Our training centres teach vehicle body repair. Instructors want a six-axis robot arm on a mobile base that drives up to a car and moves a spray gun or polisher along the panels, with trainees nearby.

1. We need 50 a year. Our own technicians assemble and service them with hand tools.
2. The arm carries 5 kg. With the tool flange facing the panel, it reaches at least 650 mm out from the axis on which the arm turns, anywhere from 400 to 1200 mm above the floor.
3. The tool returns to a taught point within ±0.1 mm.
4. Tools bolt to an ISO 9409-1-50-4-M6 flange. Beside it are two M8 sockets, each with 24 V, one input and one output. We fit the tool and any hose it needs.
5. The carrier, without the arm, stays within 420 mm wide and 480 mm long, including everything that sticks out.
6. The whole robot weighs at most 140 kg.
7. At full reach with 5 kg, the moment holding the robot down is at least 1.2 times the overturning moment. No stop or power failure may tip it over.
8. It drives at 0.8 m/s, crosses 5 mm sills and 2.5° slopes, and works on floors uneven by 3 mm.
9. It runs for 3 hours at an average 300 W from its own 48 V supply.
10. It notices people on every side. Anyone beside it can stop it. Arm and wheels can be released after a stop, and also with a flat battery.
11. It works indoors among sanding dust and water-based paint mist, never flammable vapour. The robot's own cables stay inside the arm, and its surfaces wipe clean.
12. A status light faces forward. Both sides carry a large raised Z, the sign of our programme.

## Design

**What the arm does to a small base**

The hard part is a long arm on a short footprint. The links are 438 and 385 mm, and the wrist adds 103 mm. With the wrist stretched and the tool's centre 50 mm past the flange, the payload hangs about 1.0 m from the shoulder: 49 N × 1.0 m = 49 N m. The links add about 75 N m, an estimate until they are weighed. The base must therefore hold 124 N m.

The shoulder sits 603 mm above the floor. With the flange facing a panel at 1200 mm and the robot lifted 12 mm, the reach is √(823² − 482²) + 100 = 767 mm.

**Driving and standing are separate jobs**

I plan on 110 kg plus payload, or 1128 N.

| Choice | Option | Result |
|---|---|---|
| Support at work | Castors in the corners of a 420 mm width, contact about 146 mm out | 165 N m from weight, less 240 N × 0.273 m from the far sprung wheel: about 100 N m. It tips. |
| | Fold-out legs | They help only outside the permitted floor space |
| | **Four jacks on a 292 mm square** | 1128 N × 0.146 m = 165 N m, 1.33 times the load |
| Drive | Four Mecanum wheels | Four drives, in the corners the jacks need |
| | **Two driven wheels, four castors** | Two drives; it turns about the arm's own axis |
| Joint gear | Planetary | One arc minute of play is 0.27 mm at 926 mm |
| | **Hollow strain wave** | Very little play, and a way through for cables |

Each jack has a 30 mm stroke: 14 mm to the floor, 12 mm of lift and 4 mm for unevenness. The wheels drop only 8 mm, so on a flat floor they hang 4 mm clear. With the arm over one corner, the opposite pad goes slack and the loaded one carries 124/0.206 = 602 N. The jack is rated at 1000 N.

On the move, each spring arm presses its wheel down with 240 N. At a friction of 0.6 the pair gives 288 N. Slowing 115 kg at 1.5 m/s² on a 2.5° slope takes 222 N. Each motor's 8 N m gives 178 N at a 45 mm radius.

**A frame that is mostly weight**

The base plate, two castor beams and three ballast plates are all 25 mm steel. The ballast alone is about 37 kg and lies between 120 and 195 mm above the floor. Four 30 mm square posts carry a 20 mm aluminium arm plate. At J1's 180 N m peak each post takes 180/(4 × 0.143) = 315 N sideways and bends 0.05 mm. The battery stands on the ballast between the posts.

**Two joint sizes for six axes**

| Axes | Need | Motor × 100 | Gear average / peak | Joint rated / peak |
|---|---|---|---|---|
| J1–J3 | J2: 124 N m; J3: about 55 N m | 240 N m | 140 / 204 N m | 130 / 180 N m |
| J4–J6 | J4: 49 N × 0.182 m + 2 = 11 N m | 25 N m | 14 / 36 N m | 14 / 28 N m |

Motor figures are before losses. J3 could be smaller, but sharing J2's module saves a third set of castings and spares. J2 has little to spare. The size 25 gear's 115 mm flange already fills a 120 mm barrel, and a larger joint would add weight far from the base.

Each gear has its own crossed roller output bearing. Behind it sit a frameless motor, a spring-closed brake and two magnet rings. One ring turns with the rotor, the other with the output. The output ring rides on a tube that also carries the cables.

Links join by a spigot, a dowel that sets the angle, and ten radial screws. At 180 N m each M4 in a large seam takes 180/(0.0525 × 10) = 343 N.

**Shapes that suit fifty robots a year**

| Pieces | Material | Process and what it asks |
|---|---|---|
| Housings, foot, upper arm, elbow bend, forearm tube | A356 | Sand cast with cores; rounded inside corners, machining only at seats |
| Motor cases, output flanges, cable tubes, tool collar and flange | 6061-T6 | Turned; features round one axis |
| Rotor shafts | 42CrMo4 | Turned, bearing seats ground |
| Base plate, beams, ballast, swing arms | S235 | Laser cut, then drilled or milled |
| Posts, pivot blocks | S235 | Sawn from bar |
| Arm plate | 6061-T6 | Laser cut, then drilled and milled |
| Cabinet panels, skirts, caps | PA12 | Powder printed and painted; the raised Z needs no tool, the skirt is split in two |
| Bands, slip rings, gaskets | Silicone, acetal, foam | Pressed; cut from sheet |

Gears, motors, brakes, bearings, wheel drives, castors, jacks, scanners, battery and controllers are bought.

**Cables that turn with the arm**

Two strands rise through the foot and pass every hollow joint: one for drive power, one for logic, safe supply and data. Each is plugged in and tied at the board under each cap. The clear bore is 22 mm in large joints and 9 mm in small ones. There are no hard stops, so software limits protect the strands. Rubber bands cover the screws at the joint seams; those between elbow bend and forearm tube stay visible.

**People and stops**

Two scanners at opposite corners see 258° each and together cover all sides. Safety edges wrap the front, both flanks and the rear. Stop buttons stand on opposite corners of the top. Two buttons at the back release the brakes of arm and wheels, and a socket beside them takes an outside supply when the battery is flat.

**Building and opening it**

The frame comes first, then running gear, ballast, arm plate, electrical trays and skirts. The arm grows outward from the foot with the cables threaded through. Caps close once the cables are tied. Battery and panels go in last and come out with the arm in place. To take the battery out, remove the back panel, the left panel and one bar, unplug it, then slide it sideways. The fan's filter mat sticks inside the hood on the back panel; with that panel off, two screws free the hood.

**Verdicts and weak spots**

| Need | Verdict |
|---|---|
| 1 Fifty a year, hand tools | Fifty a year: met, no moulds for the large covers. Hand tools: screwed assembly, but fitting magnet rotors and pressed bearings is to be tested |
| 2 Payload and reach | Reach: met on paper, 767 mm at 1200 mm height, more lower down. 5 kg: not shown yet. J2's rated 130 N m is only 5% above 124 N m, of which 75 N m is an estimate. The links must be weighed; if they come out heavier, they must be lightened or J2 made stronger |
| 3 ±0.1 mm | To be tested |
| 4 Tool interface | Met: four M6 on a 50 mm circle round a 63 mm spigot, and two 4-pin M8 sockets, each with 24 V, one input and one output |
| 5 Carrier size | Met: 365 mm over the aerials, 424 mm over the bumpers |
| 6 Mass | Met on paper: 110 kg planned; the parts may come to about 122 kg |
| 7 Stability | Static 1.33 at 110 kg (1.47 at 122 kg), met on paper, also with a 3 mm hump under a wheel: the wheels drop only 8 mm, so one hangs 12 − 8 − 3 = 1 mm clear of it. With a drop of 10 mm it would push up with 120 N and leave (165 − 33)/124 = 1.07. A hump under a wheel, stops and power failure are to be tested |
| 8 Driving | 1 m/s forward (0.5 m/s backward) and 4 mm of unevenness at the jacks met by design; sills and slopes to be tested |
| 9 Running time | Missed in daily use: 48 V × 20 Ah / 300 W = 3.2 h, but only from a new battery drained completely. It takes 25 Ah, with a fifth set aside for ageing and reserve: 48 × 25 × 0.8 / 300 = 3.2 h. Packed like the 20 Ah, that fills 6.5 × 1.25 = 8.1 l, and the place between the posts holds 6.5 l. A denser pack or a larger place has to be worked out, and the running time checked with an aged battery |
| 10 People, stop, release | Provided; to be tested |
| 11 Dust and mist | Cables inside: met. Joint seals and wiping: to be tested. Cabinet: provided, its fan blows in through a filter mat, and the air leaves by the lower slots; drawn in through open slots, it would bring dust and mist along. Cooling and the mat are to be tested |
| 12 Light and Z | Light: met, a 130 mm ring in the front panel. Z: met, raised 6 mm on both sides; the left panel has a relief of its own, as a mirrored one would show it reversed |

These limits and open points remain:

- The arm may reach out only on the jacks, and J2 moves outward at no more than 45°/s. If the supply fails during that movement, I expect the robot to rock about 0.3° and fall back. That must be tested with the supply cut; if it rocks further, J2 must slow down.
- The pads hold 1128 × 0.7 × 0.206 = 163 N m against turning. J1's 180 N m peak could slip them, so the controller keeps its ramps to the rated 130 N m. With the arm over one corner, the robot can pivot on the loaded pad, and the other two hold only 2 × 263 N × 0.7 × 0.292 m = 108 N m. The ramps for that position have to be worked out, and lowered if need be.
- While driving, a push of roughly 95 N at the elbow could topple it. It therefore travels folded, and slowly in bends. Instructors must keep everyone out of arm's reach while it drives; if someone still comes closer, it stops and lowers its jacks. The pads take 1.4 s to the floor (14 mm at 10 mm/s), so a push may come first; whether the scanners can watch that far without halting at the car's tyres is to be tested. Against the push itself, the castors need a wider stance or the folded arm a lower pose. Can your instructors keep trainees out of arm's reach while it drives?
- The front safety edge runs on along both flanks, which would otherwise rely on the scanners alone. On each side 32 mm stay bare between it and the rear one.
- At work the arm stands still while anyone is within 3.7 m. That costs floor space. Is it near enough for your trainees? If not, the arm must move more slowly, so that it stops sooner. That shortens the field by less than 1.3 m; anything more asks for a shorter reach.

You won't find the 25 Ah battery, or the wider stance or lower pose against a push, in the model below yet. These and J1's ramps must be worked out, the links weighed, and all the tests named above passed, before release.

design.py (build123d, millimetres) builds the pieces and their assembly, and ends with product, the parts list, where each made piece names the folder of its shop programs. Its other words: bodies: what moves as one, the first standing still; joins: how the copies of a body hold; joints: a tree, each at 0 in the pose drawn; stops: copies that meet at the end of a range; couples: gears, screws, belts and cables; rolls: how it runs on the floor; springs: their two ends; cables: drawn only; order: each copy with the way it comes from, and how far; show: about six seconds of the product at work; along: threaded on before the wire is fixed; yearly: how many are made in a year; spec: the ratings, loads, sizes and flows of such a product; drives: what moves each axis; tools: tool points with their payload. Part 1 of 4:

FILE: design.py
"""Mobile manipulator: a six-axis arm for 5 kg on a cabinet and a two-wheel chassis."""
import math
from types import SimpleNamespace

from build123d import *


# ---------------------------------------------------------------- arm
SHOULDER_Z = 603
UPPER_ARM, FOREARM = 438, 385  # axis to axis
FOREARM_BACK = 110  # the forearm steps back from the upper arm's plane
BASE_TURN = 1
UPPER_LEAN, FOREARM_LEAN, WRIST_LEAN = 27.5, -107.5, -106  # from upright, about the shoulder's axis
SEAM_SCREWS = 10  # radial, under each band
FIT, SEAM_FIT = 0.04, 0.12  # play of a small spigot and of a seam's, taken off the shaft
CAST_R = 2.5  # inside corners of castings
BOND = 0.05  # gap of a bonded seat
RATIO = 100

# A joint's frame: origin where barrel and branch cross, +z to the output
LARGE = SimpleNamespace(
    name="Large", r=60, wall=4.5, sweep=63, end=66, seam=67, branch=74,
    sleeve=115, spigot=105, seam_m=4, seam_l=12, lip=5, throat=94, pin=4, pin_l=10, pin_depth=6,
    rim=46.5, slant=14, top=77, crown=13, cap_wall=2.5, bead=6,
    lug_r=50.5, pillar=9, head_z=73.5, lugs=((49, 30), (-49, 30), (129, 45), (-129, 45)),  # angle from the branch, screw length
    # hollow strain wave unit, size 25
    seat=48, gear_od=115, gear_t=9, gear_pcd=102, gear_n=12, gear_m=4, gear_l=20, gear_body=90, gear_depth=27.5,
    out_z=21, out_d=76, out_pcd=57, out_l=10, bore=29, hollow=35, in_d=42, in_pcd=35.5, in_z=14.5,
    case_t=4, case_d=94, case_rear_d=90, ring=12, case_floor=-22, case_end=-31, lead_slot=16,
    stator=85, stack=23, winding=5.5, air=63, rotor_bore=51, stator_rim=2.2,
    hub=55, shaft_bore=41.2, bearing=(50, 65, 7), tube_bearing=(30, 42, 7), collar=32, brake_bore=49, flats=47, ring_bore=48,
    brake_d=84, brake_h=13, stud_pcd=76, stud_m=3, brake_l=20, stud_l=25, stud_thread=9, spacers=(8, 6), wave=(59, 0.4), waves=5, wave_free=3.2,
    ring_h=5, rotor_ring=58, output_ring=38, tube=26, tube_wall=2, board_d=86, board_t=1.6, board_hole=24,
    ring_screw=(3, 5), tube_screw=(4, 6), tube_screw_angle=75, lead_angle=90, brake_angle=35, link_angle=-35,
    cable=4, lead=2.2, lead_pitch=3.5, plug_h=2.4, tube_plug=28, branch_plug=26, motor_plug=33, tube_tie=16, branch_tie=38, torque=(130, 180))
SMALL = SimpleNamespace(
    name="Small", r=40, wall=3.5, sweep=41.5, end=52, seam=53, branch=50,
    sleeve=76.5, spigot=68, seam_m=3, seam_l=10, lip=5.5, throat=58, pin=3, pin_l=8, pin_depth=5,
    rim=29.5, slant=20, top=54, crown=9, cap_wall=2, bead=4,
    lug_r=32.5, pillar=8, head_z=50, lugs=((60, 30), (-60, 30), (180, 45)),
    # hollow strain wave unit, size 14
    seat=35, gear_od=74, gear_t=7, gear_pcd=64, gear_n=8, gear_m=3, gear_l=16, gear_body=54, gear_depth=26,
    out_z=19, out_d=45, out_pcd=34, out_l=8, bore=14, hollow=18, in_d=27, in_pcd=20.5, in_z=2.5,
    case_t=3, case_d=58, case_rear_d=54, ring=9, case_floor=-17, case_end=-22.5, lead_slot=12,
    stator=50, stack=8, winding=4, air=38, rotor_bore=31, stator_rim=1.6,
    hub=34, shaft_bore=26.2, bearing=(30, 37, 4), tube_bearing=(20, 27, 4), collar=21.5, brake_bore=29.6, flats=28.6, ring_bore=29,
    brake_d=53, brake_h=10, stud_pcd=46, stud_m=2.5, brake_l=14, stud_l=20, stud_thread=7, spacers=(7, 5), wave=(34, 0.3), waves=4, wave_free=2.3,
    ring_h=4, rotor_ring=37, output_ring=21, tube=12, tube_wall=1.5, board_d=55, board_t=1, board_hole=12,
    ring_screw=(2, 4), tube_screw=(3, 5), tube_screw_angle=67.5, lead_angle=145, brake_angle=80, link_angle=110,
    cable=3, lead=1.2, lead_pitch=1.5, plug_h=2.3, tube_plug=15.5, branch_plug=18, motor_plug=26, tube_tie=10, branch_tie=23.5, torque=(14, 28))
INPUT_SCREWS, INPUT_M, INPUT_L, SHAFT_FLOOR = 6, 3, 8, 4
STUDS, CAP_M, CAP_GRIP, SPOT_FACE = 3, 3, 7, 2
TUBE_PLUG_ANGLE, SIGNALS = -120, 2  # where the hollow shaft's cable is plugged in; the strand of signal cores beside its power cores
TIE_W, TIE_T, TIE_HOLE = 2.5, 1, 3
PRESS, WAVE_SQUEEZE = 0.02, 0.2  # a dowel's hole is so much smaller where it is pressed in, and larger where it slides; a wave washer is drawn so much too high
GASKET, GASKET_GAP, SLIP_RING, COLLAR_L = 3, 2, 0.5, 2
FLOAT = 1  # room along the axis on each side of the brake disc's hub and of the encoder rings; the rotor shaft may lie 0.5 off either way
READER_IN = 1  # an angle sensor lies so far inside its ring's rim, where the field turns in the board's plane
BAND_GRIP = 0.8  # a band is moulded so much smaller than its sleeve
for j in (LARGE, SMALL):
    j.pitch = j.seam + j.branch  # from one joint's centre to the next
    j.band = j.branch - j.sweep
    j.face = j.seat + j.out_z  # the gear's output face
    j.flange_top = j.seam + j.band
    j.shelf = j.seat - j.case_t  # the housing's seat for the motor case
    j.rotor_z = j.in_z - SHAFT_FLOOR  # the rotor's front end
    j.stack_z = j.rotor_z - 2 - j.stack  # the stator's shoulder
    j.brake_end = j.case_end - j.brake_h
    j.shaft_end = j.brake_end - FLOAT - j.ring_h
    j.flats_l = j.ring_h + j.brake_h / 2 + 2 * FLOAT
    j.slot_top = j.stack_z - 1  # of the slot for the motor's leads
    j.pin_slot = (j.band + j.pin) / 2 + 0.5  # depth of a sleeve's slot for the seam's dowel
    j.collar_z = j.brake_end + j.tube_bearing[2]  # the cable tube's shoulder for its bearing
    j.reader_z = j.brake_end - j.spacers[0]  # the encoder board's face toward the rings
    j.driver_z = j.reader_z - j.board_t - j.spacers[1]  # the drive board's underside

FOOT_D, FOOT_BASE, FOOT_FLARE, FOOT_PCD, FOOT_SEAT, FOOT_SINK = 154, 21, 140, 136, 12, 13.5
FOOT_PIN, DOWEL_DEPTH = 6, 9
SCALLOP_D, SCALLOP_AT, SCALLOP_BLEND = 100, 105, 8
WAIST = ((0, 60), (22, 55.5), (60, 49), (105, 46), (145, 45))  # upper arm: from each end, radius
ARM_WALL = 5
ELBOW_REACH, ELBOW_R, ELBOW_SPIGOT = 135, 42.5, 73  # the seam to the forearm tube
ELBOW_GUIDES = (((60, 88), (-60, 134), 60), ((78, 72), (10, 155), 43))  # inner edge, outer edge, half width
ELBOW_ROOM = (((53, 98), (-58, 130), 56), ((75, 79), (11, 150), 40))  # the core
ELBOW_THROAT, ELBOW_LIP = 11, 9
# tool flange: ISO 9409-1-50-4-M6
TOOL_Z, TOOL_D, TOOL_SPIGOT, TOOL_STEP, TOOL_RECESS, TOOL_DEPTH, TOOL_PCD, TOOL_THREAD, TOOL_DOWEL = 100, 77, 63, 6.5, 31.5, 17, 50, 10, 7
COLLAR_END, COLLAR_BORE, TOOL_SCREW_Z, TOOL_SCREWS = 89, 70, 84.5, (0, 90, 270)
SOCKET_Z, SOCKET_ANGLES, SOCKET_D = 71, (168, 197), 8
FIELD_Z, FIELD_FROM, FIELD_ARC, FIELD_DEPTH, FIELD_R = 61, 220, 100, 0.4, 5  # the sunk field on the collar, beside the sockets
TOOL_PIN_ANGLE, TOOL_BOARD_TURN, TOOL_BOARD_THREAD = 45, 60, 5.7
TOOL_BOARD_Z = SMALL.flange_top + SMALL.spacers[0]

# ---------------------------------------------------------------- cabinet
CAB_W, CAB_L, CAB_LOW, CAB_TOP, CAB_R, SKIN = 314, 354, 121, 444, 20, 3
RELIEF, RELIEF_R, RELIEF_EDGE = 6, 27, 1.5
SPLIT_X, SPLIT_Y, PANEL_GAP = CAB_W / 2 - CAB_R, CAB_L / 2 - CAB_R, 0.5  # four panels, which meet where the edges round off and beside the foot
DECK_Z = CAB_TOP - SKIN  # the arm's mounting face
WING_Y, WING_TOP, WING_LOW, WING_DROP = 200, 407, 331, 37.5
Z_STROKES = (  # y, z
    ((-190, 442), (-104, 317), (-61, 352), (-124, 450), (-190, 450)),
    ((-88, 450), (-38, 381), (16, 381), (-190, 202), (-190, 140), (-163, 140), (181, 450)),
    ((-160, 110), (182, WING_TOP), (WING_Y, WING_TOP), (WING_Y, WING_LOW), (19, 173), (132, 173), (190, 232), (190, 110)))
RING_Z, RING_OUT, RING_IN, BEZEL_D, BEZEL_H = 277, 130, 102, 152, 4
LIGHT_D, LIGHT_HOLE, LIGHT_PCD, LIGHT_GAP, LIGHT_PLUG = 136, 70, 86, 6, (37, 90)  # the plug: radius and angle
GRIP_W, GRIP_H, GRIP_Z = 90, 10, 423
LUG_X, LUG_Z = 91, 171
DOME_AT, DOME_D = (110, 125), 25
POWER_AT, AERIAL_AT, AERIAL_L, AERIAL_DIP = (84, 400), (190, 338), 78, 38
FLANGE, EAR = 16, 5.5  # along the sides of front and back panel, and under the front panel's screws
FRONT_SCREWS = ((-118, 157.5), (-102, 431))  # y, z: into the side of the ballast and of the arm plate
PEG_X, PEG_Z, PEG_D, PEG_L, PEG_PLAY = 126, (160, 400), 8, 8, 0.8  # a side panel slides forward into the front panel
SIDE_SCREW_Z, TONGUE_W, TONGUE_T = (216, 388), 20, 8
BACK_SCREW_X, BACK_SCREW_Z = 70, (157.5, 428)
STACK_PLAY = 2.5  # the screws into the ballast sit in slots, for the plates' tolerance
RELEASE_X, RESCUE_X, RELEASE_Z = (66, 91), 116, 280  # the brake release buttons of arm and wheels, and the socket for an outside supply
FAN, FAN_T, FAN_PITCH, FAN_Z, FAN_LEAD_X, HOOD_SCREW, OUTLET_Z = 60, 15, 50, 370, -37, (110, 375), 215
FILTER = (156, 56, 3)  # the fan blows in through this mat, and the air leaves through the lower slots

# ---------------------------------------------------------------- chassis
SKIRT_W, SKIRT_L, SKIRT_R, SKIRT_LOW, SKIRT_TOP, SKIRT_TUCK = 336, 404, 82, 20, 91, 9
NECK_W, NECK_L, NECK_R, NECK_Y, NECK_Z, NECK_BLEND = 272, 308, 14, 5, 107, 6
NECK_GAP = 1.5  # under the ballast, for the plates' tolerance
SKIRT_SPLIT = 117  # two prints
RAIL_Z, RAIL_H, RAIL_OUT, RAIL_FRAME, BUMPER_H, BUMPER_OUT = 57, 38, 3, 4.5, 13, 10
RAIL_ENDS, BUMPER_BACK = (112, 126), (9, 9)  # y where the front and the rear rail end on the sides, and how far their bumpers stay back
SERVICE_Y, SERVICE_W, SERVICE_TOP, SERVICE_SUNK = 88, 50, 49, 3
SENSOR_Y = -185
SCAN_SLOT_Z, SCAN_FIELD = 110, 258  # two opposite corners of the neck are open above this level, so that the scanners see all round
# the frame
PLATE = 25
CASTOR_AT, CASTOR_H, CASTOR_D, CASTOR_TRAIL, CASTOR_STEM = (92, 149), 70, 50, 12, 20
JACK_AT, JACK_D, JACK_CLEAR, JACK_STROKE, JACK_BOLTS, JACK_SUNK, JACK_THREAD = (146, 146), 24, 14, 30, (20, 38), 19, 11  # a parking jack in each corner, as far out as the skirt allows
JACK_L, JACK_MOTOR_Z, JACK_TURN, JACK_HEXAGON = 56, -21.5, 15, 13  # its motor is turned in from the skirt's wall
BEAM_W, BEAM_IN, BEAM_OUT, BEAM_R, NOTCH_W, NOTCH_Y = 298, 64, 172, 45, 64, 96
BASE_Z, BASE_W, BASE_L, BASE_MIDDLE_L, ARM_PLATE_L, WELL_X, WELL_L = CASTOR_H + PLATE, 262, 216, 276, 280, 108, 64
FRAME_PIN, BEAM_PIN_AT, POST_PIN, POST_PIN_AT, POST_PIN_DEPTH, POST_PIN_SLOT = 6, (95, 76), 4, 9.5, 5, 2
BEAM_PIN_SLOT = 2  # each beam has one dowel in a hole of the base plate, and one in a slot
BALLAST_PIN, BALLAST_PIN_L, BALLAST_PIN_Y, BALLAST_PIN_DEPTH = 10, 80, 60, 15
BASE_TOP = BASE_Z + PLATE
BALLASTS, BALLAST_W, BALLAST_L, BALLAST_WINGS, BALLAST_BOLT = 3, 196, 310, (270, 134), (50, 84)  # a cross, which fills the room between the posts
BASE_TAP_DEPTH, SHELL_THREAD, POST_THREAD, CROSS_THREAD = 16, 11, 18, 13
POST, POST_AT = 30, (116, 84)
ARM_PLATE_T, ARM_PLATE_HOLE, ARM_PLATE_SUNK = 20, 40, 10.5
EYE_X = 105  # two M10 threads for lifting eyes, under the cabinet's top
POST_TOP = DECK_Z - ARM_PLATE_T
POST_L = POST_TOP - BASE_TOP
BATTERY = (254, 134, 190)  # it slides out sideways between the posts
BATTERY_Z, BATTERY_PLUG_Y = BASE_TOP + BALLASTS * PLATE, 50
BAR_W, BAR_T, BAR_Z, BAR_SLOT, PAD = 30, 6, 290, 8, (25, 120, 6)  # the bars squeeze the foam pads to 4, and slide down their slots onto the battery's grips
TRAY_H, TRAY_T, TRAY_Z, TRAY_SCREW_Z = 214, 3, 313, (240, 364)  # two upright plates: power at the back (+1), control in front (-1)
TRAY_Y = POST_AT[1] + POST / 2 + TRAY_T
GROMMET_D, GROMMET_Z, GROMMET_X = 20, 404, (-80, -48, -16, 16, 48, 80)
CLIP_AXIS, CLIP_T, CLIP_SCREW, CLIP_THREAD, ARM_CLIP_Y, WHEEL_CLIP_X, WHEEL_LEAD_X = 4.2, 2.4, 11, 9, 40, 9, 14
WHEEL_D, WHEEL_W, WHEEL_X = 90, 30, 127
AXLE_Z = WHEEL_D / 2
PIVOT_L, PIVOT_Y, PIVOT_Z, PIVOT_BOSS, BUSH_D, PIVOT_BUSH_L = 20, -86, 26, 26, 14, 15  # the pivot lies low, so that braking lifts the chassis little
SWING_X, SWING_T, SWING_EYE, TAIL_Z, TAIL_Y, LUG_W, LUG_TOP = 100, PIVOT_L - 0.2, 64, 38, 66, 12, 83
SPRING_Y, SPRING_Z, SPRING_D, SPRING_WIRE, SPRING_COILS, SPRING_FREE = 51, 50, 20, 2.2, 9, 77  # 240 N on each wheel, 150 N at the end of its drop
SPRING_SEAT_D, SPRING_SEAT_OPEN, SPRING_BOSS_D, SPRING_SUNK = 21, 12, 15, 3  # a pocket in the swing arm, open at its sides, and a ring groove in the base plate hold its ends
SPRING_TOP = BASE_Z + SPRING_SUNK
GUIDE_L, GUIDE_SLOT, GUIDE_SLOT_Y = 70, (6, 9), SPRING_Y + 1
SWING_RANGE = (-5.26, 6)  # the wheel drops 8, onto the guide's head, and rises 9, until the lug meets the base plate
DRIVE_D, DRIVE_L, DRIVE_NOSE, NOSE_L, DRIVE_PCD, HUB_D, HUB_Z, HUB_T, HUB_PCD = 60, 80, 50, 40, 70, 40, 44, 6, 22  # the planetary gear runs on into the wheel
BLOCK, BLOCK_BOLT, BLOCK_SUNK, BLOCK_PIN_X = (25, 40, CASTOR_H - PIVOT_Z + PIVOT_BOSS / 2), 13, 7, 6.5
BLOCK_X = SWING_X - PIVOT_L / 2 - BLOCK[0] / 2
SCANNER_AT, SCANNER_D, SCANNER_H, SCANNER_SUNK = (-128, 140), 38, 36, 12  # in a pocket of the rear beam; the front beam is the same piece, turned round
SCANNER_EARS, SCANNER_EAR_T, SCANNER_THREAD = (25, 30), 3, 7  # radius and angle of its two screws
SKIRT_LUGS, SKIRT_PEG = ((121, -163), (121, 163), (42, -162), (42, 162)), (160, 80)
STRIP_AT, STRIP_Z, STRIP, STRIP_PITCH = 42, 33, (70, 6), 40
TERMINAL_SLEEVE, TERMINAL_HOLE = (4.5, 3.2), 4.7  # a strip's inner screw clamps the cable's lug to it through a brass sleeve in the skirt
UNITS = {  # tray, places (x, z, turn), and length, width, height
    "Main fuse": (1, ((-63, 373, 0),), (60, 30, 22)),
    "Contactor": (1, ((-72, 338, 0), (8, 371, 0)), (40, 36, 34)),
    "Precharge unit": (1, ((57, 365, 90),), (30, 24, 22)),
    "Brake resistor": (1, ((90, 352, 90),), (50, 28, 15)),
    "Wheel driver": (1, ((22, 231, 0),), (140, 44, 34)),
    "Converter": (1, ((-84, 263, 90),), (90, 44, 22)),
    "Computer": (-1, ((-12, 257, 0),), (140, 96, 30)),
    "Safety controller": (-1, ((0, 355, 0),), (120, 52, 30)),
    "Network switch": (-1, ((90, 300, 90),), (100, 36, 22))}
UNIT_EAR, UNIT_EAR_T = 10, 2
POWER_BOARD, POWER_BOARD_AT, POWER_HOLES, POWER_LIFT = (140, 56), (33, 285), (65, 23), 5
POWER_PLUGS, POWER_PLUG_Y = (-51, -36, -18, 6, 32), 4.5  # x of the inlet, the signals', the arm's, the wheels' and the resistor's; height of their leads

UP = (Align.CENTER, Align.CENTER, Align.MIN)
DOWN = (Align.CENTER, Align.CENTER, Align.MAX)
CLEAR = {2.5: 2.9, 3: 3.4, 4: 4.5, 5: 5.5, 6: 6.6, 8: 9, 10: 11, 12: 13.5}
HEAD = {2.5: 4.5, 3: 5.5, 4: 7, 5: 8.5, 6: 10, 8: 13, 10: 16, 12: 18}
KEY = {2.5: 2, 3: 2.5, 4: 3, 5: 4, 6: 5, 8: 6, 10: 8, 12: 10}
PITCH = {2: 0.4, 2.5: 0.45, 3: 0.5, 4: 0.7, 5: 0.8, 6: 1, 8: 1.25, 10: 1.5, 12: 1.75}


# ---------------------------------------------------------------- sketches and places
def outline(points, plane=Plane.XZ):
    """A closed sketch through points; on the XZ plane they are (radius, z)."""
    with BuildSketch(plane) as sketch:
        with BuildLine():
            Polyline(*points, close=True)
        make_face()
    return sketch.sketch


def annulus(outer, inner, z0, z1):
    return outline([(inner / 2, z0), (outer / 2, z0), (outer / 2, z1), (inner / 2, z1)])


def polar(r, angle, z=0):
    return r * math.cos(math.radians(angle)), r * math.sin(math.radians(angle)), z


def bolt_circle(d, n, z=0, start=0):
    return [polar(d / 2, start + k * 360 / n, z) for k in range(n)]


def corners(x, y, z=0):
    return [(sx * x, sy * y, z) for sy in (-1, 1) for sx in (-1, 1)]


def both(x, y):
    return [(-x, y), (x, y)]


def facing(point, way):
    """A place whose z looks along way."""
    return Plane(origin=point, z_dir=way).location


def radial(d, z, angles):
    return [facing(polar(d / 2, a, z), polar(1, a)) for a in angles]


def seam_places(d, z):
    return radial(d, z, [(k + 0.5) * 360 / SEAM_SCREWS for k in range(SEAM_SCREWS)])


def branch_frame(j):
    """The branch's mouth: z looks out of it, x lies along the barrel."""
    return Plane((j.branch, 0, 0), x_dir=(0, 0, 1), z_dir=(1, 0, 0)).location


def rim_plane(j, lift=0):
    """The slanted parting of housing and cap; z looks into the cap."""
    way = Vector(-math.sin(math.radians(j.slant)), 0, -math.cos(math.radians(j.slant)))
    return Plane((0, 0, -j.rim), x_dir=(0, 1, 0), z_dir=way).offset(lift)


def lug_seats(j):
    return [polar(j.lug_r, a, length - CAP_GRIP - j.head_z) for a, length in j.lugs]


def sleeve_profile(j, z, way):
    """What is turned away at a sleeve whose mouth lies at z and looks along way: the bore with its lead-in, and the band's groove."""
    bore, floor = j.spigot / 2, z - way * j.band
    return [outline([(0, z), (bore + 0.5, z), (bore, z - way * 0.5), (bore, floor), (0, floor)]), annulus(2 * j.r + 10, j.sleeve, z, floor)]


def pin_slot(j, bore):
    """The slot that clocks a sleeve on its spigot's dowel; the mouth lies on z = 0 and looks up."""
    with BuildPart() as slot:
        with Locations((bore / 2 - 1, 0, -j.pin_slot)):
            Box(8, j.pin + FIT, j.pin_slot + 1, align=(Align.MIN, Align.CENTER, Align.MIN))
    return slot.part


def countersinks(places, m, depth):
    """Holes for ISO 10642 screws."""
    head, hole = 1.12 * m, CLEAR[m] / 2
    with BuildPart() as cutter:
        revolve(outline([(0, 1), (head, 1), (head, 0), (hole, hole - head), (hole, -depth), (0, -depth)]), Axis.Z)
    return [place * cutter.part for place in places]


def dowel_holes(places, d, depth):
    """Reamed and blind, with the drill's point; the places look out of them."""
    with BuildPart() as cutter:
        revolve(outline([(0, 0), (d / 2, 0), (d / 2, -depth), (0, -depth - 0.3 * d)]), Axis.Z)
    return put(cutter.part, places)


def tee(r, sweep):
    """A barrel along z that sweeps into a branch along +x, closed at sweep from the centre."""
    back = Edge.make_three_point_arc((0, -r, -sweep), (-r, 0, -sweep), (0, r, -sweep))
    faces, mouth = [Face.extrude(back, (0, 0, 2 * sweep))], []
    for way in (1, -1):
        z = way * sweep
        front = Edge.make_three_point_arc((0, -r, z), (r, 0, z), (0, r, z))
        hinge = Axis((sweep, 0, z), (0, -way, 0))
        faces += [Face.revolve(front, 90, hinge), Face(Wire([front, Edge.make_three_point_arc((0, -r, z), (-r, 0, z), (0, r, z))]))]
        mouth.append(front.rotate(hinge, 90))
        bow = sweep * (1 - math.sqrt(0.5))
        flanks = [Edge.make_three_point_arc((0, way * r, s * sweep), (bow, way * r, s * bow), (sweep, way * r, 0)) for s in (1, -1)]
        faces.append(Face(Wire([*flanks, Edge.make_line((0, way * r, -sweep), (0, way * r, sweep))])))
    return Solid(Shell([*faces, Face(Wire(mouth))])).fix()


# ---------------------------------------------------------------- joint housings and caps
def housing_skin(j, stock=0):
    with BuildPart() as skin:
        add(tee(j.r, j.sweep))
        with Locations((0, 0, j.sweep)):
            Cylinder(j.r, j.end + stock - j.sweep, align=UP)
        with Locations((0, 0, -j.sweep)):
            Cylinder(j.r, 20, align=DOWN)
        with Locations(branch_frame(j) * Pos(0, 0, stock)):
            Cylinder(j.r, j.band + stock, align=DOWN)
        split(bisect_by=rim_plane(j, stock), keep=Keep.BOTTOM)
    return skin.part


def housing_room(j, stock=0, past=1):
    """The cored room: it ends under the gear's seat and behind the branch's lip, and leaves the cap's lugs."""
    under = j.shelf - j.ring
    with BuildPart() as lugs:
        for (angle, _), (x, y, z) in zip(j.lugs, lug_seats(j)):
            with BuildSketch(Plane.XY.offset(z + CAP_GRIP + 4)):
                with Locations(polar(j.lug_r + 15, angle)[:2]):
                    SlotCenterToCenter(30, j.pillar + 1, rotation=angle)
            extrude(amount=-CAP_GRIP - 5.5)
        split(bisect_by=rim_plane(j, stock), keep=Keep.BOTTOM)
    with BuildPart() as room:
        add(tee(j.r - j.wall, j.sweep))
        with Locations((0, 0, -j.sweep)):
            Cylinder(j.r - j.wall, 10 + past, align=DOWN)
        split(bisect_by=Plane.YZ.offset(j.sweep - j.lip), keep=Keep.BOTTOM)
        split(bisect_by=Plane.XY.offset(under), keep=Keep.BOTTOM)
        fillet([e for e in room.edges().group_by(Axis.Z)[-1] if e.center().X < j.sweep - j.lip - 1], CAST_R)
        with BuildSketch(Plane.YZ.offset(j.sweep - j.lip)):
            Circle(j.throat / 2)
            split(bisect_by=Plane.XZ.offset(-under), keep=Keep.TOP)
        extrude(amount=j.band + j.lip + past)
        with Locations((0, 0, under)):
            Cylinder(j.case_d / 2 + 0.05 - stock, j.end - under + past, align=UP)
        add(lugs.part, mode=Mode.SUBTRACT)
    return room.part


def housing(j):
    with BuildPart() as body:
        add(housing_skin(j))
        add(housing_room(j), mode=Mode.SUBTRACT)
        pocket = j.gear_od / 2 + 0.15
        revolve(outline([(0, j.shelf), (pocket, j.shelf), (pocket, j.end - 0.5), (pocket + 0.5, j.end), (0, j.end)]), Axis.Z, mode=Mode.SUBTRACT)
        with Locations(*bolt_circle(j.gear_pcd, j.gear_n, j.shelf, 180 / j.gear_n)):
            Cylinder(j.gear_m / 2, j.ring + 2, align=DOWN, mode=Mode.SUBTRACT)
        mouth = branch_frame(j)
        for sketch in sleeve_profile(j, 0, 1):
            revolve(mouth * sketch, Axis.X, mode=Mode.SUBTRACT)
        add(countersinks([mouth * p for p in seam_places(j.sleeve, -j.band / 2)], j.seam_m, 6), mode=Mode.SUBTRACT)
        add(mouth * pin_slot(j, j.spigot), mode=Mode.SUBTRACT)
        with Locations(*lug_seats(j)):
            Cylinder((j.pillar + SPOT_FACE) / 2, 20, align=DOWN, mode=Mode.SUBTRACT)
            Cylinder(CAP_M / 2, CAP_GRIP + 2, align=UP, mode=Mode.SUBTRACT)
    return body.part


def make_large_housing():
    return housing(LARGE)


def make_small_housing():
    return housing(SMALL)


def cap(j):
    def dome(inset):
        with BuildPart() as solid:
            with Locations((0, 0, inset - j.top)):
                Cylinder(j.r - 0.3 - inset, j.top, align=UP)
            fillet(solid.edges().sort_by(Axis.Z)[0], j.crown - inset)
        return solid.part

    heads = [(x, y, -j.head_z) for x, y, _ in lug_seats(j)]
    with BuildPart() as pillars:
        with Locations(*lug_seats(j)):
            Cylinder(j.pillar / 2, j.top, align=DOWN)
        with Locations(*heads):
            Cylinder(j.pillar / 2 + 0.8, 2 * j.cap_wall)
        add(dome(1), mode=Mode.INTERSECT)
    with BuildPart() as lid:
        Cylinder(j.r + 1, j.top, align=DOWN)  # the bead along the rim
        split(bisect_by=rim_plane(j, j.bead), keep=Keep.BOTTOM)
        fillet(lid.faces().sort_by(Axis.Z)[0].edges(), 1.2)
        add(dome(0))
        add(dome(j.cap_wall), mode=Mode.SUBTRACT)
        split(bisect_by=rim_plane(j, GASKET_GAP), keep=Keep.TOP)
        add(pillars.part)
        with Locations(*heads):
            Cylinder(j.pillar / 2 - 0.6, 20, align=DOWN, mode=Mode.SUBTRACT)
            Cylinder(CLEAR[CAP_M] / 2, 40, align=UP, mode=Mode.SUBTRACT)
    return lid.part


def make_large_cap():
    return cap(LARGE)


def make_small_cap():
    return cap(SMALL)


def gasket(j):
    stretch, inner = 1 / math.cos(math.radians(j.slant)), j.lug_r + j.pillar / 2 + 0.5
    with BuildPart() as seal:
        with BuildSketch():
            Ellipse(j.r, j.r * stretch)
            Ellipse(inner, inner * stretch, mode=Mode.SUBTRACT)
        extrude(amount=GASKET)
    return seal.part


def make_large_gasket():
    return gasket(LARGE)


def make_small_gasket():
    return gasket(SMALL)


def band(j):
    inner, outer, w = (j.sleeve - BAND_GRIP) / 2, j.r + 0.4, j.band - 0.1
    with BuildPart() as ring:
        revolve(outline([(inner, 0), (outer - 0.4, 0), (outer, 0.4), (outer, w - 0.4), (outer - 0.4, w), (inner, w)]), Axis.Z)
    return ring.part


def make_large_band():
    return band(LARGE)


def make_small_band():
    return band(SMALL)


def plain_ring(outer, inner, z0, z1):
    with BuildPart() as ring:
        revolve(annulus(outer, inner, z0, z1), Axis.Z)
    return ring.part


def make_large_slip_ring():
    return plain_ring(2 * LARGE.r, LARGE.spigot + 0.4, 0, SLIP_RING)


def make_small_slip_ring():
    return plain_ring(2 * SMALL.r, SMALL.spigot + 0.4, 0, SLIP_RING)


# ---------------------------------------------------------------- inside a joint
def motor_case(j):
    race, lead = j.bearing[1] / 2 + 0.015, 0.5  # the bearing's outer ring floats in its bore
    flange, gear, stator, coil = j.gear_od / 2, j.gear_body / 2 + 0.01, (j.stator + BOND) / 2, j.stator / 2 - j.stator_rim + 1
    step, body, rear = j.seat - j.gear_depth - 0.5, j.case_rear_d / 2, j.brake_d / 2
    with BuildPart() as case:
        revolve(outline([
            (gear + lead, j.seat), (flange, j.seat), (flange, j.shelf), (j.case_d / 2, j.shelf), (j.case_d / 2, step - 2), (body, step - 4),
            (body, j.case_floor), (rear, j.case_floor - 3), (rear, j.case_end), (race + lead, j.case_end), (race, j.case_end + lead), (race, j.case_floor),
            (coil, j.case_floor), (coil, j.stack_z), (stator, j.stack_z), (stator, step - lead), (stator + lead, step), (gear, step), (gear, j.seat - lead)]), Axis.Z)
        with Locations(*bolt_circle(j.gear_pcd, j.gear_n, j.seat, 180 / j.gear_n)):
            Hole(CLEAR[j.gear_m] / 2, j.case_t)
        with Locations(*bolt_circle(j.stud_pcd, STUDS, j.case_end)):
            Cylinder(j.stud_m / 2, j.case_floor - j.case_end, align=UP, mode=Mode.SUBTRACT)
        with BuildSketch(Plane.XY.offset(j.slot_top)):  # open to the rear, so that the motor's leads pass with their plug
            with Locations(polar(slot_end(j) + 5, j.lead_angle)[:2]):
                SlotCenterToCenter(10, j.lead_slot, rotation=j.lead_angle)
        extrude(amount=j.case_end - j.slot_top, mode=Mode.SUBTRACT)
    return case.part


def slot_end(j):
    """The radius at which the round end of the leads' slot has its centre."""
    return (j.bearing[1] + j.lead_slot) / 2 + 2.5


def make_large_motor_case():
    return motor_case(LARGE)


def make_small_motor_case():
    return motor_case(SMALL)


def rotor_shaft(j):
    front, seat, journal, lead = j.in_z + 4, (j.rotor_bore - 0.03) / 2, j.bearing[0] / 2 + 0.005, 0.3
    brake, ring, bore, past = j.brake_bore / 2 - FIT / 2, (j.ring_bore - BOND) / 2, j.shaft_bore / 2, j.case_floor - j.bearing[2] - 1
    race = j.tube_bearing[1] / 2 + 0.005  # the outer ring of the tube's bearing floats in it
    with BuildPart() as shaft:
        revolve(outline([
            (j.in_d / 2 + 0.01 + lead, front), (j.hub / 2, front), (j.hub / 2, j.rotor_z), (seat, j.rotor_z), (seat, j.case_floor), (journal, j.case_floor),
            (journal, past), (brake, past - 1), (brake, j.shaft_end + j.ring_h), (ring, j.shaft_end + j.ring_h), (ring, j.shaft_end + lead), (ring - lead, j.shaft_end),
            (race + lead, j.shaft_end), (race, j.shaft_end + lead), (race, j.collar_z + 2 * FLOAT), (bore, j.collar_z + 2 * FLOAT),
            (bore, j.rotor_z), (j.bore / 2, j.rotor_z), (j.bore / 2, j.in_z), (j.in_d / 2 + 0.01, j.in_z), (j.in_d / 2 + 0.01, front - lead)]), Axis.Z)
        with Locations(*bolt_circle(j.in_pcd, INPUT_SCREWS, j.in_z)):
            Hole(CLEAR[INPUT_M] / 2, SHAFT_FLOOR)
        with Locations(*[(s * (j.flats / 2 + 5), 0, j.shaft_end) for s in (-1, 1)]):  # two flats drive the brake disc and take the encoder ring's set screw
            Box(10, j.hub, j.flats_l, align=UP, mode=Mode.SUBTRACT)
    return shaft.part


def make_large_rotor_shaft():
    return rotor_shaft(LARGE)


def make_small_rotor_shaft():
    return rotor_shaft(SMALL)


def output_screw_z(j):
    return j.face + j.out_l - j.gear_m - 1


def gear_side(j):
    """The steps of a flange that sits on the gear's output, from the tube's stop out to the seam."""
    tube, shaft, pilot = (j.tube + BOND) / 2, j.hollow / 2 + 1, j.out_d / 2 + 0.02
    return [(tube, tube_top(j)), (tube, j.face + 2), (tube + 0.5, j.face + 1.5), (shaft, j.face + 1.5), (shaft, j.face), (pilot, j.face), (pilot, j.end + 0.3), (pilot + 0.3, j.end)]


def tube_top(j):
    return j.flange_top - 1.5


def tube_screw_place(j, r):
    """On the axis of the set screw that holds the cable tube, r from the joint's."""
    return radial(2 * r, (j.face + 2 + tube_top(j)) / 2, [j.tube_screw_angle])[0]


def tube_thread_r(j):
    """Where that screw's thread begins."""
    return j.tube / 2 + j.tube_screw[1] + 2


def tube_screw_hole(j):
    m, r = j.tube_screw[0], tube_thread_r(j)
    with BuildPart() as hole:
        with Locations(tube_screw_place(j, r)):
            Cylinder(CLEAR[m] / 2, j.r, align=UP)
            Cylinder(m / 2, r - j.tube / 2 + 1, align=DOWN)
    return hole.part


def output_flange(j):
    rim, way = (j.spigot - SEAM_FIT) / 2, j.tube / 2 - j.tube_wall
    with BuildPart() as flange:
        revolve(outline([*gear_side(j), (rim, j.end), (rim, j.flange_top - 0.5), (rim - 0.5, j.flange_top), (way + 0.8, j.flange_top), (way, j.flange_top - 0.8), (way, tube_top(j))]), Axis.Z)
        with Locations(*bolt_circle(j.out_pcd, j.gear_n, j.flange_top)):
            CounterBoreHole(CLEAR[j.gear_m] / 2, HEAD[j.gear_m] / 2 + 0.5, j.flange_top - output_screw_z(j))
        with Locations(*seam_places(j.spigot, j.seam + j.band / 2)):
            Hole(j.seam_m / 2, j.seam_l - 3)
        add(dowel_holes(radial(j.spigot, j.seam + j.band / 2, [0]), j.pin - PRESS, j.pin_depth), mode=Mode.SUBTRACT)
        add(tube_screw_hole(j), mode=Mode.SUBTRACT)
    return flange.part


def make_large_output_flange():
    return output_flange(LARGE)


def make_small_output_flange():
    return output_flange(SMALL)


def cable_tube(j):
    """The output flange turns it; a ball bearing centres its other end, with the encoder's ring, in the rotor shaft."""
    r, journal, ring, collar, lead = j.tube / 2, j.tube_bearing[0] / 2 + 0.005, j.shaft_end + j.ring_h, j.collar / 2, 0.3
    with BuildPart() as tube:
        revolve(outline([(r - j.tube_wall, j.shaft_end), (r, j.shaft_end), (r, ring), (journal - lead, ring), (journal, ring + lead), (journal, j.collar_z), (collar, j.collar_z),
                         (collar, j.collar_z + COLLAR_L), (r, j.collar_z + COLLAR_L + collar - r), (r, tube_top(j)), (r - j.tube_wall, tube_top(j))]), Axis.Z)
        ends = tube.edges().filter_by(GeomType.CIRCLE).group_by(Axis.Z)
        chamfer(ends[0] + ends[-1], 0.35 * j.tube_wall)  # a lead-in outside, and no edge against the cable
    return tube.part


def make_large_cable_tube():
    return cable_tube(LARGE)


def make_small_cable_tube():
    return cable_tube(SMALL)


def round_board(j):
    with BuildPart() as board:
        Cylinder(j.board_d / 2, j.board_t, align=UP)
        Hole(j.board_hole / 2)
        with Locations(*bolt_circle(j.stud_pcd, STUDS, 0, 60)):
            Hole(j.stud_m / 2 + 0.1)
    return board.part


def tie_width(j):
    """Between the legs of a cable tie."""
    return j.cable + SIGNALS + 0.3


def tie_places(j, tool=False):
    """On a board's parts side; x lies along the cable."""
    ends = [(TUBE_PLUG_ANGLE, j.tube_tie)] if tool else [(-TUBE_PLUG_ANGLE, j.tube_tie), (0, j.branch_tie)]
    return [Rot(0, 0, angle) * Pos(r, 0, j.board_t) for angle, r in ends]


def tie_holes(j, tool=False):
    return [tuple((place * Pos(0, s * (tie_width(j) + TIE_T) / 2)).position)[:2] for place in tie_places(j, tool) for s in (-1, 1)]


def bus_board(j, tool=False):
    with BuildPart() as board:
        add(round_board(j))
        with Locations(*tie_holes(j, tool)):
            Hole(TIE_HOLE / 2)
    return board.part


def make_large_drive_board():
    j, peg, apart = LARGE, 5.2, 7.7  # the pegs of the two bus sockets, behind their mouths
    with BuildPart() as board:
        add(bus_board(j))
        with Locations(Rot(0, 0, -TUBE_PLUG_ANGLE) * Pos(j.tube_plug + peg, 0), Pos(j.branch_plug - peg, 0)), GridLocations(0, apart, 1, 2):
            Hole(1.5)
    return board.part


def make_small_drive_board():
    return bus_board(SMALL)


def make_tool_board():
    return bus_board(SMALL, True)


def make_large_encoder_board():
    return round_board(LARGE)


def make_small_encoder_board():
    return round_board(SMALL)


def gear_housing(j):
    with BuildPart() as case:
        body, top, low = j.gear_body / 2, j.end - 0.5, j.seat - j.gear_depth
        well, bore = j.out_d / 2 + 0.45, j.hollow / 2 + 0.45
        revolve(outline([(bore, low), (body - 0.8, low), (body, low + 0.8), (body, j.seat), (j.gear_od / 2, j.seat), (j.gear_od / 2, j.seat + j.gear_t),
                         (body, j.seat + j.gear_t), (body, top - 0.8), (body - 0.8, top), (well, top), (well, j.seat + 2), (bore, j.seat + 2)]), Axis.Z)
        with Locations(*bolt_circle(j.gear_pcd, j.gear_n, j.seat + j.gear_t, 180 / j.gear_n)):
            Hole(j.gear_m / 2 + 0.25, j.gear_t)
    return case.part


def gear_output(j):
    """The inner ring of the crossed roller bearing."""
    with BuildPart() as disc:
        revolve(annulus(j.out_d, j.hollow + 0.9, j.seat + 2.3, j.face), Axis.Z)
        chamfer(disc.edges().group_by(Axis.Z)[-1], 0.3)
        with Locations(*bolt_circle(j.out_pcd, j.gear_n, j.face)):
            Hole(j.gear_m / 2, j.gear_m + 2)
    return disc.part


def gear_input(j):
    with BuildPart() as shaft:
        revolve(annulus(j.hollow, j.bore, j.in_z, j.face + 1), Axis.Z)
        revolve(annulus(j.in_d, j.bore, j.in_z, j.seat - j.gear_depth - 0.4), Axis.Z)
        with Locations(*bolt_circle(j.in_pcd, INPUT_SCREWS, j.in_z)):
            Cylinder(INPUT_M / 2, 5, align=UP, mode=Mode.SUBTRACT)
    return shaft.part


def stator(j):
    outer, inner = j.stator - 2 * j.stator_rim, j.air + 2.6
    with BuildPart() as stack:
        revolve(annulus(j.stator, j.air, j.stack_z, j.stack_z + j.stack), Axis.Z)
        revolve(annulus(outer, inner, j.stack_z - j.winding, j.stack_z + j.stack + j.winding), Axis.Z)
        for z in (j.stack_z - j.winding, j.stack_z + j.stack + j.winding):  # 18 coils
            with Locations((0, 0, z)), PolarLocations((outer + inner) / 4, 18):
                Box(outer - inner, 1, j.winding, mode=Mode.SUBTRACT)
    return stack.part


def rotor(j):
    outer = j.air - 1.2
    with BuildPart() as ring:
        revolve(annulus(outer, j.rotor_bore, j.stack_z - 2, j.rotor_z), Axis.Z)
        with PolarLocations(outer / 2, 16):  # 16 magnets
            Box(2.5, 0.6, 60, mode=Mode.SUBTRACT)
    return ring.part


def bearing_ring(size, z1, outer):
    """It lies under z1. The balls are drawn as a ridge of the inner ring, in the outer ring's groove."""
    d, race, width = size
    back, r, ball = race / 2 if outer else d / 2, (d + race) / 4 + (0.05 if outer else -0.05), width / 5
    z0, z = z1 - width, z1 - width / 2
    with BuildPart() as ring:
        revolve(outline([(back, z0), (r, z0), (r, z - ball), (r + ball, z), (r, z + ball), (r, z1), (back, z1)]), Axis.Z)
    return ring.part


def brake_body(j):
    """Coil, springs, armature and end plate."""
    with BuildPart() as body:
        revolve(annulus(j.brake_d, j.brake_bore + 5, j.brake_end, j.case_end), Axis.Z)
        revolve(annulus(j.stud_pcd - 6, j.brake_bore, j.brake_end + 1.8, j.brake_end + 4.2), Axis.Z, mode=Mode.SUBTRACT)
        revolve(annulus(j.brake_d + 2, j.brake_d - 1, j.brake_end + 1.8, j.brake_end + 4.2), Axis.Z, mode=Mode.SUBTRACT)
        with Locations(*bolt_circle(j.stud_pcd, STUDS)):
            Hole(CLEAR[j.stud_m] / 2, 60)
        with Locations(*bolt_circle(j.stud_pcd, STUDS, j.brake_end, 60)):
            Cylinder(j.stud_m / 2, j.stud_thread, align=UP, mode=Mode.SUBTRACT)
    return body.part


def wave_washer(j):
    """As fitted, between the brake and the floating ring of the rotor's bearing."""
    (bore, thick), gap = j.wave, j.case_floor - j.bearing[2] - j.case_end
    wave, low = (gap + WAVE_SQUEEZE - thick) / 2, j.case_end - WAVE_SQUEEZE / 2
    rims = [Edge.make_spline([polar(d / 2, a, low + wave + wave * math.cos(math.radians(j.waves * a))) for a in range(0, 360, 9)], periodic=True) for d in (bore, j.bearing[1] - 0.4)]
    with BuildPart() as washer:
        extrude(Face.make_surface_from_curves(*rims), thick, dir=(0, 0, 1))
    return washer.part


def cable_tie(j):
    """Drawn tight round the cable and the web between two holes of the board."""
    width, top = tie_width(j), j.plug_h + j.cable / 2 + 0.1
    with BuildPart() as tie:
        with BuildSketch(Plane.YZ):
            with Locations((0, (top - j.board_t) / 2)):
                RectangleRounded(width + 2 * TIE_T, top + j.board_t + 2 * TIE_T, 2 * TIE_T)
                RectangleRounded(width, top + j.board_t, TIE_T, mode=Mode.SUBTRACT)
        extrude(amount=TIE_W / 2, both=True)
        with Locations((0, width / 2, 0.3)):
            Box(4.7, 3.6, 4, align=(Align.CENTER, Align.MIN, Align.MIN))
    return tie.part


def brake_disc(j):
    with BuildPart() as disc:
        revolve(annulus(j.stud_pcd - 7, j.flats - 2, j.brake_end + 2, j.brake_end + 4), Axis.Z)
        revolve(annulus(j.brake_bore + 4, j.flats - 2, j.brake_end, j.brake_end + j.brake_h / 2), Axis.Z)
        with BuildSketch():
            Circle(j.brake_bore / 2)
            Rectangle(j.flats + FIT, j.brake_d, mode=Mode.INTERSECT)
        extrude(amount=-60, mode=Mode.SUBTRACT)
    return disc.part


# ---------------------------------------------------------------- links
FOOT_H = SHOULDER_Z - LARGE.seam - DECK_Z
UPPER_L = UPPER_ARM - 2 * LARGE.branch
TUBE_L = FOREARM - SMALL.branch - ELBOW_REACH


def foot_skin():
    """Four ribs stay between the scallops; the walls have 1 degree of draft."""
    r, neck, draft = LARGE.r, FOOT_H - LARGE.band, math.tan(math.radians(1.1))
    with BuildPart() as skin:
        with BuildSketch(Plane.XZ):
            with BuildLine():
                Polyline((r - 0.5, FOOT_H - 22), (0, FOOT_H - 22), (0, FOOT_BASE), (FOOT_FLARE / 2, FOOT_BASE))
                RadiusArc((FOOT_FLARE / 2, FOOT_BASE), (r - 0.5, FOOT_H - 22), 240)
            make_face()
        revolve(axis=Axis.Z)
        with PolarLocations(SCALLOP_AT, 4, 45):
            Cone(SCALLOP_D / 2 - 1, SCALLOP_D / 2 - 1 + FOOT_H * draft, FOOT_H, align=UP, mode=Mode.SUBTRACT)
        fillet(skin.edges().filter_by(GeomType.BSPLINE), SCALLOP_BLEND)
        revolve(outline([(0, 0), (FOOT_D / 2, 0), (FOOT_D / 2, FOOT_BASE - 1), (FOOT_D / 2 - 1, FOOT_BASE), (0, FOOT_BASE)]), Axis.Z)
        fillet(skin.faces().filter_by(Plane.XY).sort_by(Axis.Z)[1].inner_wires()[0].edges(), CAST_R)
        revolve(outline([(0, FOOT_BASE), (r + 3, FOOT_BASE), (r + 1.6, FOOT_BASE + 0.6), (r + 1.1, FOOT_BASE + 2), (r, neck), (r - LARGE.band * draft, FOOT_H), (0, FOOT_H)]), Axis.Z)
    return skin.part


def foot_room():
    wall, throat, floor = LARGE.r - 6.5, LARGE.throat / 2, FOOT_H - LARGE.band - LARGE.lip
    return outline([(0, -4), (wall, -4), (wall, floor - 10), (throat, floor), (throat, FOOT_H + 4), (0, FOOT_H + 4)])


def make_foot():
    with BuildPart() as foot:
        add(foot_skin())
        revolve(foot_room(), Axis.Z, mode=Mode.SUBTRACT)
        for sketch in sleeve_profile(LARGE, FOOT_H, 1):
            revolve(sketch, Axis.Z, mode=Mode.SUBTRACT)
        add(countersinks(seam_places(LARGE.sleeve, FOOT_H - LARGE.band / 2), LARGE.seam_m, 6), mode=Mode.SUBTRACT)
        add(Pos(0, 0, FOOT_H) * pin_slot(LARGE, LARGE.spigot), mode=Mode.SUBTRACT)
        with Locations(*bolt_circle(FOOT_PCD, 4, FOOT_SEAT, 45)):
            Cylinder(FOOT_SINK / 2, FOOT_H, align=UP, mode=Mode.SUBTRACT)
            Hole(CLEAR[8] / 2, FOOT_BASE)
        with Locations(*bolt_circle(FOOT_PCD, 2)):  # dowels
            Cylinder(FOOT_PIN / 2 + 0.01, DOWEL_DEPTH, align=UP, mode=Mode.SUBTRACT)
    return foot.part


def link_rows(upper):
    """Along the link and radius; and at each end the spigot's diameter and its joint size."""
    if upper:
        return [*WAIST, *[(UPPER_L - z, r) for z, r in WAIST[-2::-1]]], (LARGE.spigot, LARGE), (LARGE.spigot, LARGE)
    return [(0, ELBOW_R), (TUBE_L / 3, 40.5), (2 * TUBE_L / 3, 39.5), (TUBE_L, SMALL.r)], (ELBOW_SPIGOT, LARGE), (SMALL.spigot, SMALL)


def link_skin(upper):
    rows, (low, a), (high, b) = link_rows(upper)
    length, r0, r1, lead = rows[-1][0], (low - SEAM_FIT) / 2, (high - SEAM_FIT) / 2, 0.5
    z0, z1 = -a.band + 0.2, length + b.band - 0.2
    with BuildSketch(Plane.XZ) as sketch:
        with BuildLine():
            Spline(*[(r, z) for z, r in rows])
            Polyline((rows[0][1], 0), (r0, 0), (r0, z0 + lead), (r0 - lead, z0), (0, z0), (0, z1), (r1 - lead, z1), (r1, z1 - lead), (r1, length), (rows[-1][1], length))
        make_face()
    return sketch.sketch


def link_room(upper, past=0):
    rows, (low, a), (high, b) = link_rows(upper)
    length, r0, r1, wall = rows[-1][0], low / 2 - 2 * a.seam_m, high / 2 - 2 * b.seam_m, ARM_WALL - (0 if upper else 1)
    inner = [(r0, 6), *[(r - wall, z) for z, r in rows if 0 < z < length], (r1, length - 6)]
    if not upper:
        inner[1:-1] = [(rows[0][1] - wall - 1, 22), *inner[1:-1], (rows[-1][1] - wall, length - 22)]
    return outline([(0, -a.band - past), (r0, -a.band - past), *inner, (r1, length + b.band + past), (0, length + b.band + past)])

def link_pins(upper):
    """At each end of a link, its joint size and the place of the seam's dowel."""
    rows, (low, a), (high, b) = link_rows(upper)
    return [(a, radial(low, -a.band / 2, [0])[0]), (b, radial(high, rows[-1][0] + b.band / 2, [0 if upper else 180])[0])]


def link(upper):
    rows, (low, a), (high, b) = link_rows(upper)
    with BuildPart() as tube:
        revolve(link_skin(upper), Axis.Z)
        revolve(link_room(upper), Axis.Z, mode=Mode.SUBTRACT)
        for d, j, z in ((low, a, -a.band / 2), (high, b, rows[-1][0] + b.band / 2)):
            with Locations(*seam_places(d, z)):
                Hole(j.seam_m / 2, 3 * j.seam_m)
        for j, place in link_pins(upper):
            with Locations(place):
                Hole((j.pin - PRESS) / 2, 3 * j.seam_m)
    return tube.part


def make_upper_arm():
    return link(True)


def make_forearm_tube():
    return link(False)


ELBOW_MOUTH = Plane((ELBOW_REACH, 0, FOREARM_BACK), x_dir=(0, 0, 1), z_dir=(1, 0, 0)).location


def elbow_body(guides, throat=0, mouth=0):
    """The bend from the elbow's sleeve to the forearm's, in the frame of the elbow's output: round sections between an inner and an outer edge."""
    r0, r1, x, z = LARGE.r - throat, ELBOW_R - mouth, ELBOW_REACH - LARGE.band, LARGE.flange_top
    rows = [((r0, z), (-r0, z), r0), *guides, ((x, FOREARM_BACK - r1), (x, FOREARM_BACK + r1), r1)]
    round_ = [1, 1 / 3, 1 / 3, 1]  # these weights give a half ellipse
    nets = [[[(a[0], 0, a[1]), (a[0], 2 * s * w, a[1]), (b[0], 2 * s * w, b[1]), (b[0], 0, b[1])] for a, b, w in rows] for s in (1, -1)]
    flanks = [Face.make_bezier_surface(net, [round_] * len(rows)) for net in nets]
    ends = [Face(Wire([Edge.make_bezier(*net[k], weights=round_) for net in nets])) for k in (0, -1)]
    return Solid(Shell([*flanks, *ends])).fix()


def elbow_skin():
    return elbow_body(ELBOW_GUIDES)


def elbow_room():
    return elbow_body(ELBOW_ROOM, ELBOW_THROAT, ELBOW_LIP)


def make_elbow_bend():
    j, bore = LARGE, ELBOW_SPIGOT / 2
    with BuildPart() as bend:
        add(elbow_skin())
        add(elbow_room(), mode=Mode.SUBTRACT)
        revolve(outline([(j.spigot / 2 + 0.5, j.seam), (j.sleeve / 2, j.seam), (j.sleeve / 2, j.flange_top), (j.spigot / 2, j.flange_top), (j.spigot / 2, j.seam + 0.5)]), Axis.Z)
        socket = outline([(bore + 0.5, 0), (ELBOW_R - 0.5, 0), (ELBOW_R - 0.5, -j.band), (bore, -j.band), (bore, -0.5)])
        revolve(ELBOW_MOUTH * socket, Axis((0, 0, FOREARM_BACK), (1, 0, 0)))
        add(countersinks(seam_places(j.sleeve, j.seam + j.band / 2), j.seam_m, 6), mode=Mode.SUBTRACT)
        add(countersinks([ELBOW_MOUTH * p for p in seam_places(2 * ELBOW_R - 1, -j.band / 2)], j.seam_m, 7), mode=Mode.SUBTRACT)
        add([Pos(0, 0, j.seam) * Rot(180, 0, 0) * pin_slot(j, j.spigot), ELBOW_MOUTH * pin_slot(j, ELBOW_SPIGOT)], mode=Mode.SUBTRACT)
    return bend.part


TOOL_BOARD_TAPS = bolt_circle(SMALL.stud_pcd, STUDS, SMALL.flange_top, 60 + TOOL_BOARD_TURN)
TOOL_PIN = radial(COLLAR_BORE, TOOL_SCREW_Z, [TOOL_PIN_ANGLE])[0]


def make_tool_collar():
    j, bore = SMALL, COLLAR_BORE / 2
    with BuildPart() as collar:
        way = j.tube / 2 - j.tube_wall
        revolve(outline([*gear_side(j), (j.gear_od / 2 - 1, j.end), (j.gear_od / 2 - 1, j.end + 0.5), (j.r - 0.5, j.end + 0.5), (j.r, j.seam), (j.r, COLLAR_END - 1), (j.r - 1, COLLAR_END),
                         (bore + 0.5, COLLAR_END), (bore, COLLAR_END - 0.5), (bore, j.flange_top), (way, j.flange_top), (way, tube_top(j))]), Axis.Z)
        with Locations(*bolt_circle(j.out_pcd, j.gear_n, j.flange_top)):
            CounterBoreHole(CLEAR[j.gear_m] / 2, HEAD[j.gear_m] / 2 + 0.5, j.flange_top - output_screw_z(j))
        with Locations(*radial(2 * j.r, SOCKET_Z, SOCKET_ANGLES)):
            Hole(SOCKET_D / 2, 7)
        add(countersinks(radial(2 * j.r, TOOL_SCREW_Z, TOOL_SCREWS), 3, 6), mode=Mode.SUBTRACT)
        add([tube_screw_hole(j), Pos(0, 0, COLLAR_END) * Rot(0, 0, TOOL_PIN_ANGLE) * pin_slot(j, COLLAR_BORE)], mode=Mode.SUBTRACT)
        with Locations(*TOOL_BOARD_TAPS):
            Hole(j.stud_m / 2, TOOL_BOARD_THREAD)
        with BuildSketch(Plane.XY.offset(FIELD_Z)):
            with BuildLine(mode=Mode.PRIVATE):
                arc = CenterArc((0, 0), j.r - FIELD_DEPTH + FIELD_R, FIELD_FROM, FIELD_ARC)
            SlotArc(arc, 2 * FIELD_R)
        extrude(amount=COLLAR_END - FIELD_Z, mode=Mode.SUBTRACT)
    return collar.part


def make_tool_flange():
    spigot, inner, shoulder, low = (TOOL_SPIGOT - 0.02) / 2, (COLLAR_BORE - 2 * FIT) / 2, TOOL_Z - TOOL_STEP, 2 * TOOL_SCREW_Z - COLLAR_END
    with BuildPart() as flange:
        revolve(outline([(0, TOOL_Z - TOOL_DEPTH), (TOOL_RECESS / 2, TOOL_Z - TOOL_DEPTH), (TOOL_RECESS / 2, TOOL_Z - 1), (TOOL_RECESS / 2 + 1, TOOL_Z), (spigot - 1, TOOL_Z), (spigot, TOOL_Z - 1),
                         (spigot, shoulder), (TOOL_D / 2 - 3, shoulder), (TOOL_D / 2, shoulder - 3), (TOOL_D / 2, COLLAR_END), (inner, COLLAR_END), (inner, low + 0.5), (inner - 0.5, low), (0, low)]), Axis.Z)
        with Locations(*bolt_circle(TOOL_PCD, 4, TOOL_Z, 45)):
            Hole(3, TOOL_THREAD)
        with Locations(polar(TOOL_PCD / 2, 0, TOOL_Z)):
            Hole(3, TOOL_DOWEL)
        with Locations(*radial(COLLAR_BORE, TOOL_SCREW_Z, TOOL_SCREWS)):
            Hole(1.5, 7)
        add(dowel_holes([TOOL_PIN], SMALL.pin - PRESS, SMALL.pin_depth), mode=Mode.SUBTRACT)
    return flange.part


# ---------------------------------------------------------------- cabinet covers
def cabinet_box(inset=0, wider=0):
    with BuildPart() as box:
        with Locations((0, 0, CAB_LOW + inset)):
            Box(CAB_W + 2 * wider - 2 * inset, CAB_L - 2 * inset, CAB_TOP - CAB_LOW - 2 * inset, align=UP)
        fillet(box.edges(), RELIEF_R if wider else CAB_R - inset)
    return box.part


FRONT = Plane((0, -CAB_L / 2, 0), x_dir=(1, 0, 0), z_dir=(0, -1, 0))  # x, z of the product
REAR = Plane((0, CAB_L / 2, 0), x_dir=(-1, 0, 0), z_dir=(0, 1, 0))
RING = FRONT.location * Pos(0, RING_Z)
LUG_PLACES = [FRONT.location * Pos(s * LUG_X, LUG_Z) for s in (-1, 1)]
BACK_BUTTONS = [facing((x, CAB_L / 2, RELEASE_Z), (0, 1, 0)) for x in (*RELEASE_X, RESCUE_X)]
DOME_PLACES = [(s * DOME_AT[0], s * DOME_AT[1], CAB_TOP) for s in (-1, 1)]
WING = [(SPLIT_Y, WING_TOP), (WING_Y, WING_TOP), (WING_Y, WING_LOW), (SPLIT_Y, WING_LOW - WING_DROP)]
PILOT = 2.3  # the hole for a 2.9 tapping screw
PANEL_X = SPLIT_X - PANEL_GAP
SOCKET_Y = FLANGE - CAB_L / 2  # the mouths of the pegs' sockets
FRONT_SEATS = [(x, y, z) for x, (y, z) in zip((BALLAST_W / 2, BASE_W / 2), FRONT_SCREWS)]
BACK_SEATS = list(zip((BALLAST_L / 2, ARM_PLATE_L / 2), BACK_SCREW_Z))  # y, z


def panel(way):
    """The front (-1) or back (+1) wall with its half of the top, stiffened by a flange along each side."""
    with BuildPart() as wall:
        for depth, x0, x1 in ((SKIN, -PANEL_X, PANEL_X), (FLANGE, -PANEL_X, SKIN - PANEL_X), (FLANGE, PANEL_X - SKIN, PANEL_X)):
            with BuildSketch(Plane.YZ.offset(x0)):
                with Locations((0, (CAB_LOW + CAB_TOP) / 2)):
                    RectangleRounded(CAB_L, CAB_TOP - CAB_LOW, CAB_R)
                    RectangleRounded(CAB_L - 2 * depth, CAB_TOP - CAB_LOW - 2 * depth, CAB_R - depth, mode=Mode.SUBTRACT)
                with Locations((0, CAB_LOW)):
                    Rectangle(2 * SPLIT_Y, 2 * CAB_R, mode=Mode.SUBTRACT)
            extrude(amount=x1 - x0)
        with Locations((0, 0, CAB_TOP)):  # plinth round the foot
            Cone(FOOT_D / 2 + 9, FOOT_D / 2 + 5, 2, align=UP)
            Cylinder(FOOT_D / 2 + 1, 20, mode=Mode.SUBTRACT)
        with Locations(*DOME_PLACES):
            Cone(DOME_D / 2 + 6, DOME_D / 2 + 1, 4, align=UP)
            Cylinder(8.2, 20, mode=Mode.SUBTRACT)
        split(bisect_by=Plane((0, way * PANEL_GAP / 2, 0), z_dir=(0, way, 0)))
    return wall.part


def vent(z, columns, rows):
    """Slots too short and narrow for a finger"""
    with BuildSketch(REAR) as slots:
        with Locations((0, z)), GridLocations(29, 7, columns, rows):
            SlotOverall(26, 4)
    return slots.sketch


def stack_slots(places):
    """Upright slots for the screws that go into the ballast, from their heads' seats inward."""
    with BuildPart() as slots:
        for point, way in places:
            with BuildSketch(Plane(point, x_dir=(0, 0, 1), z_dir=way)):
                SlotCenterToCenter(STACK_PLAY, CLEAR[5] + 0.5)
            extrude(amount=-EAR)
    return slots.part
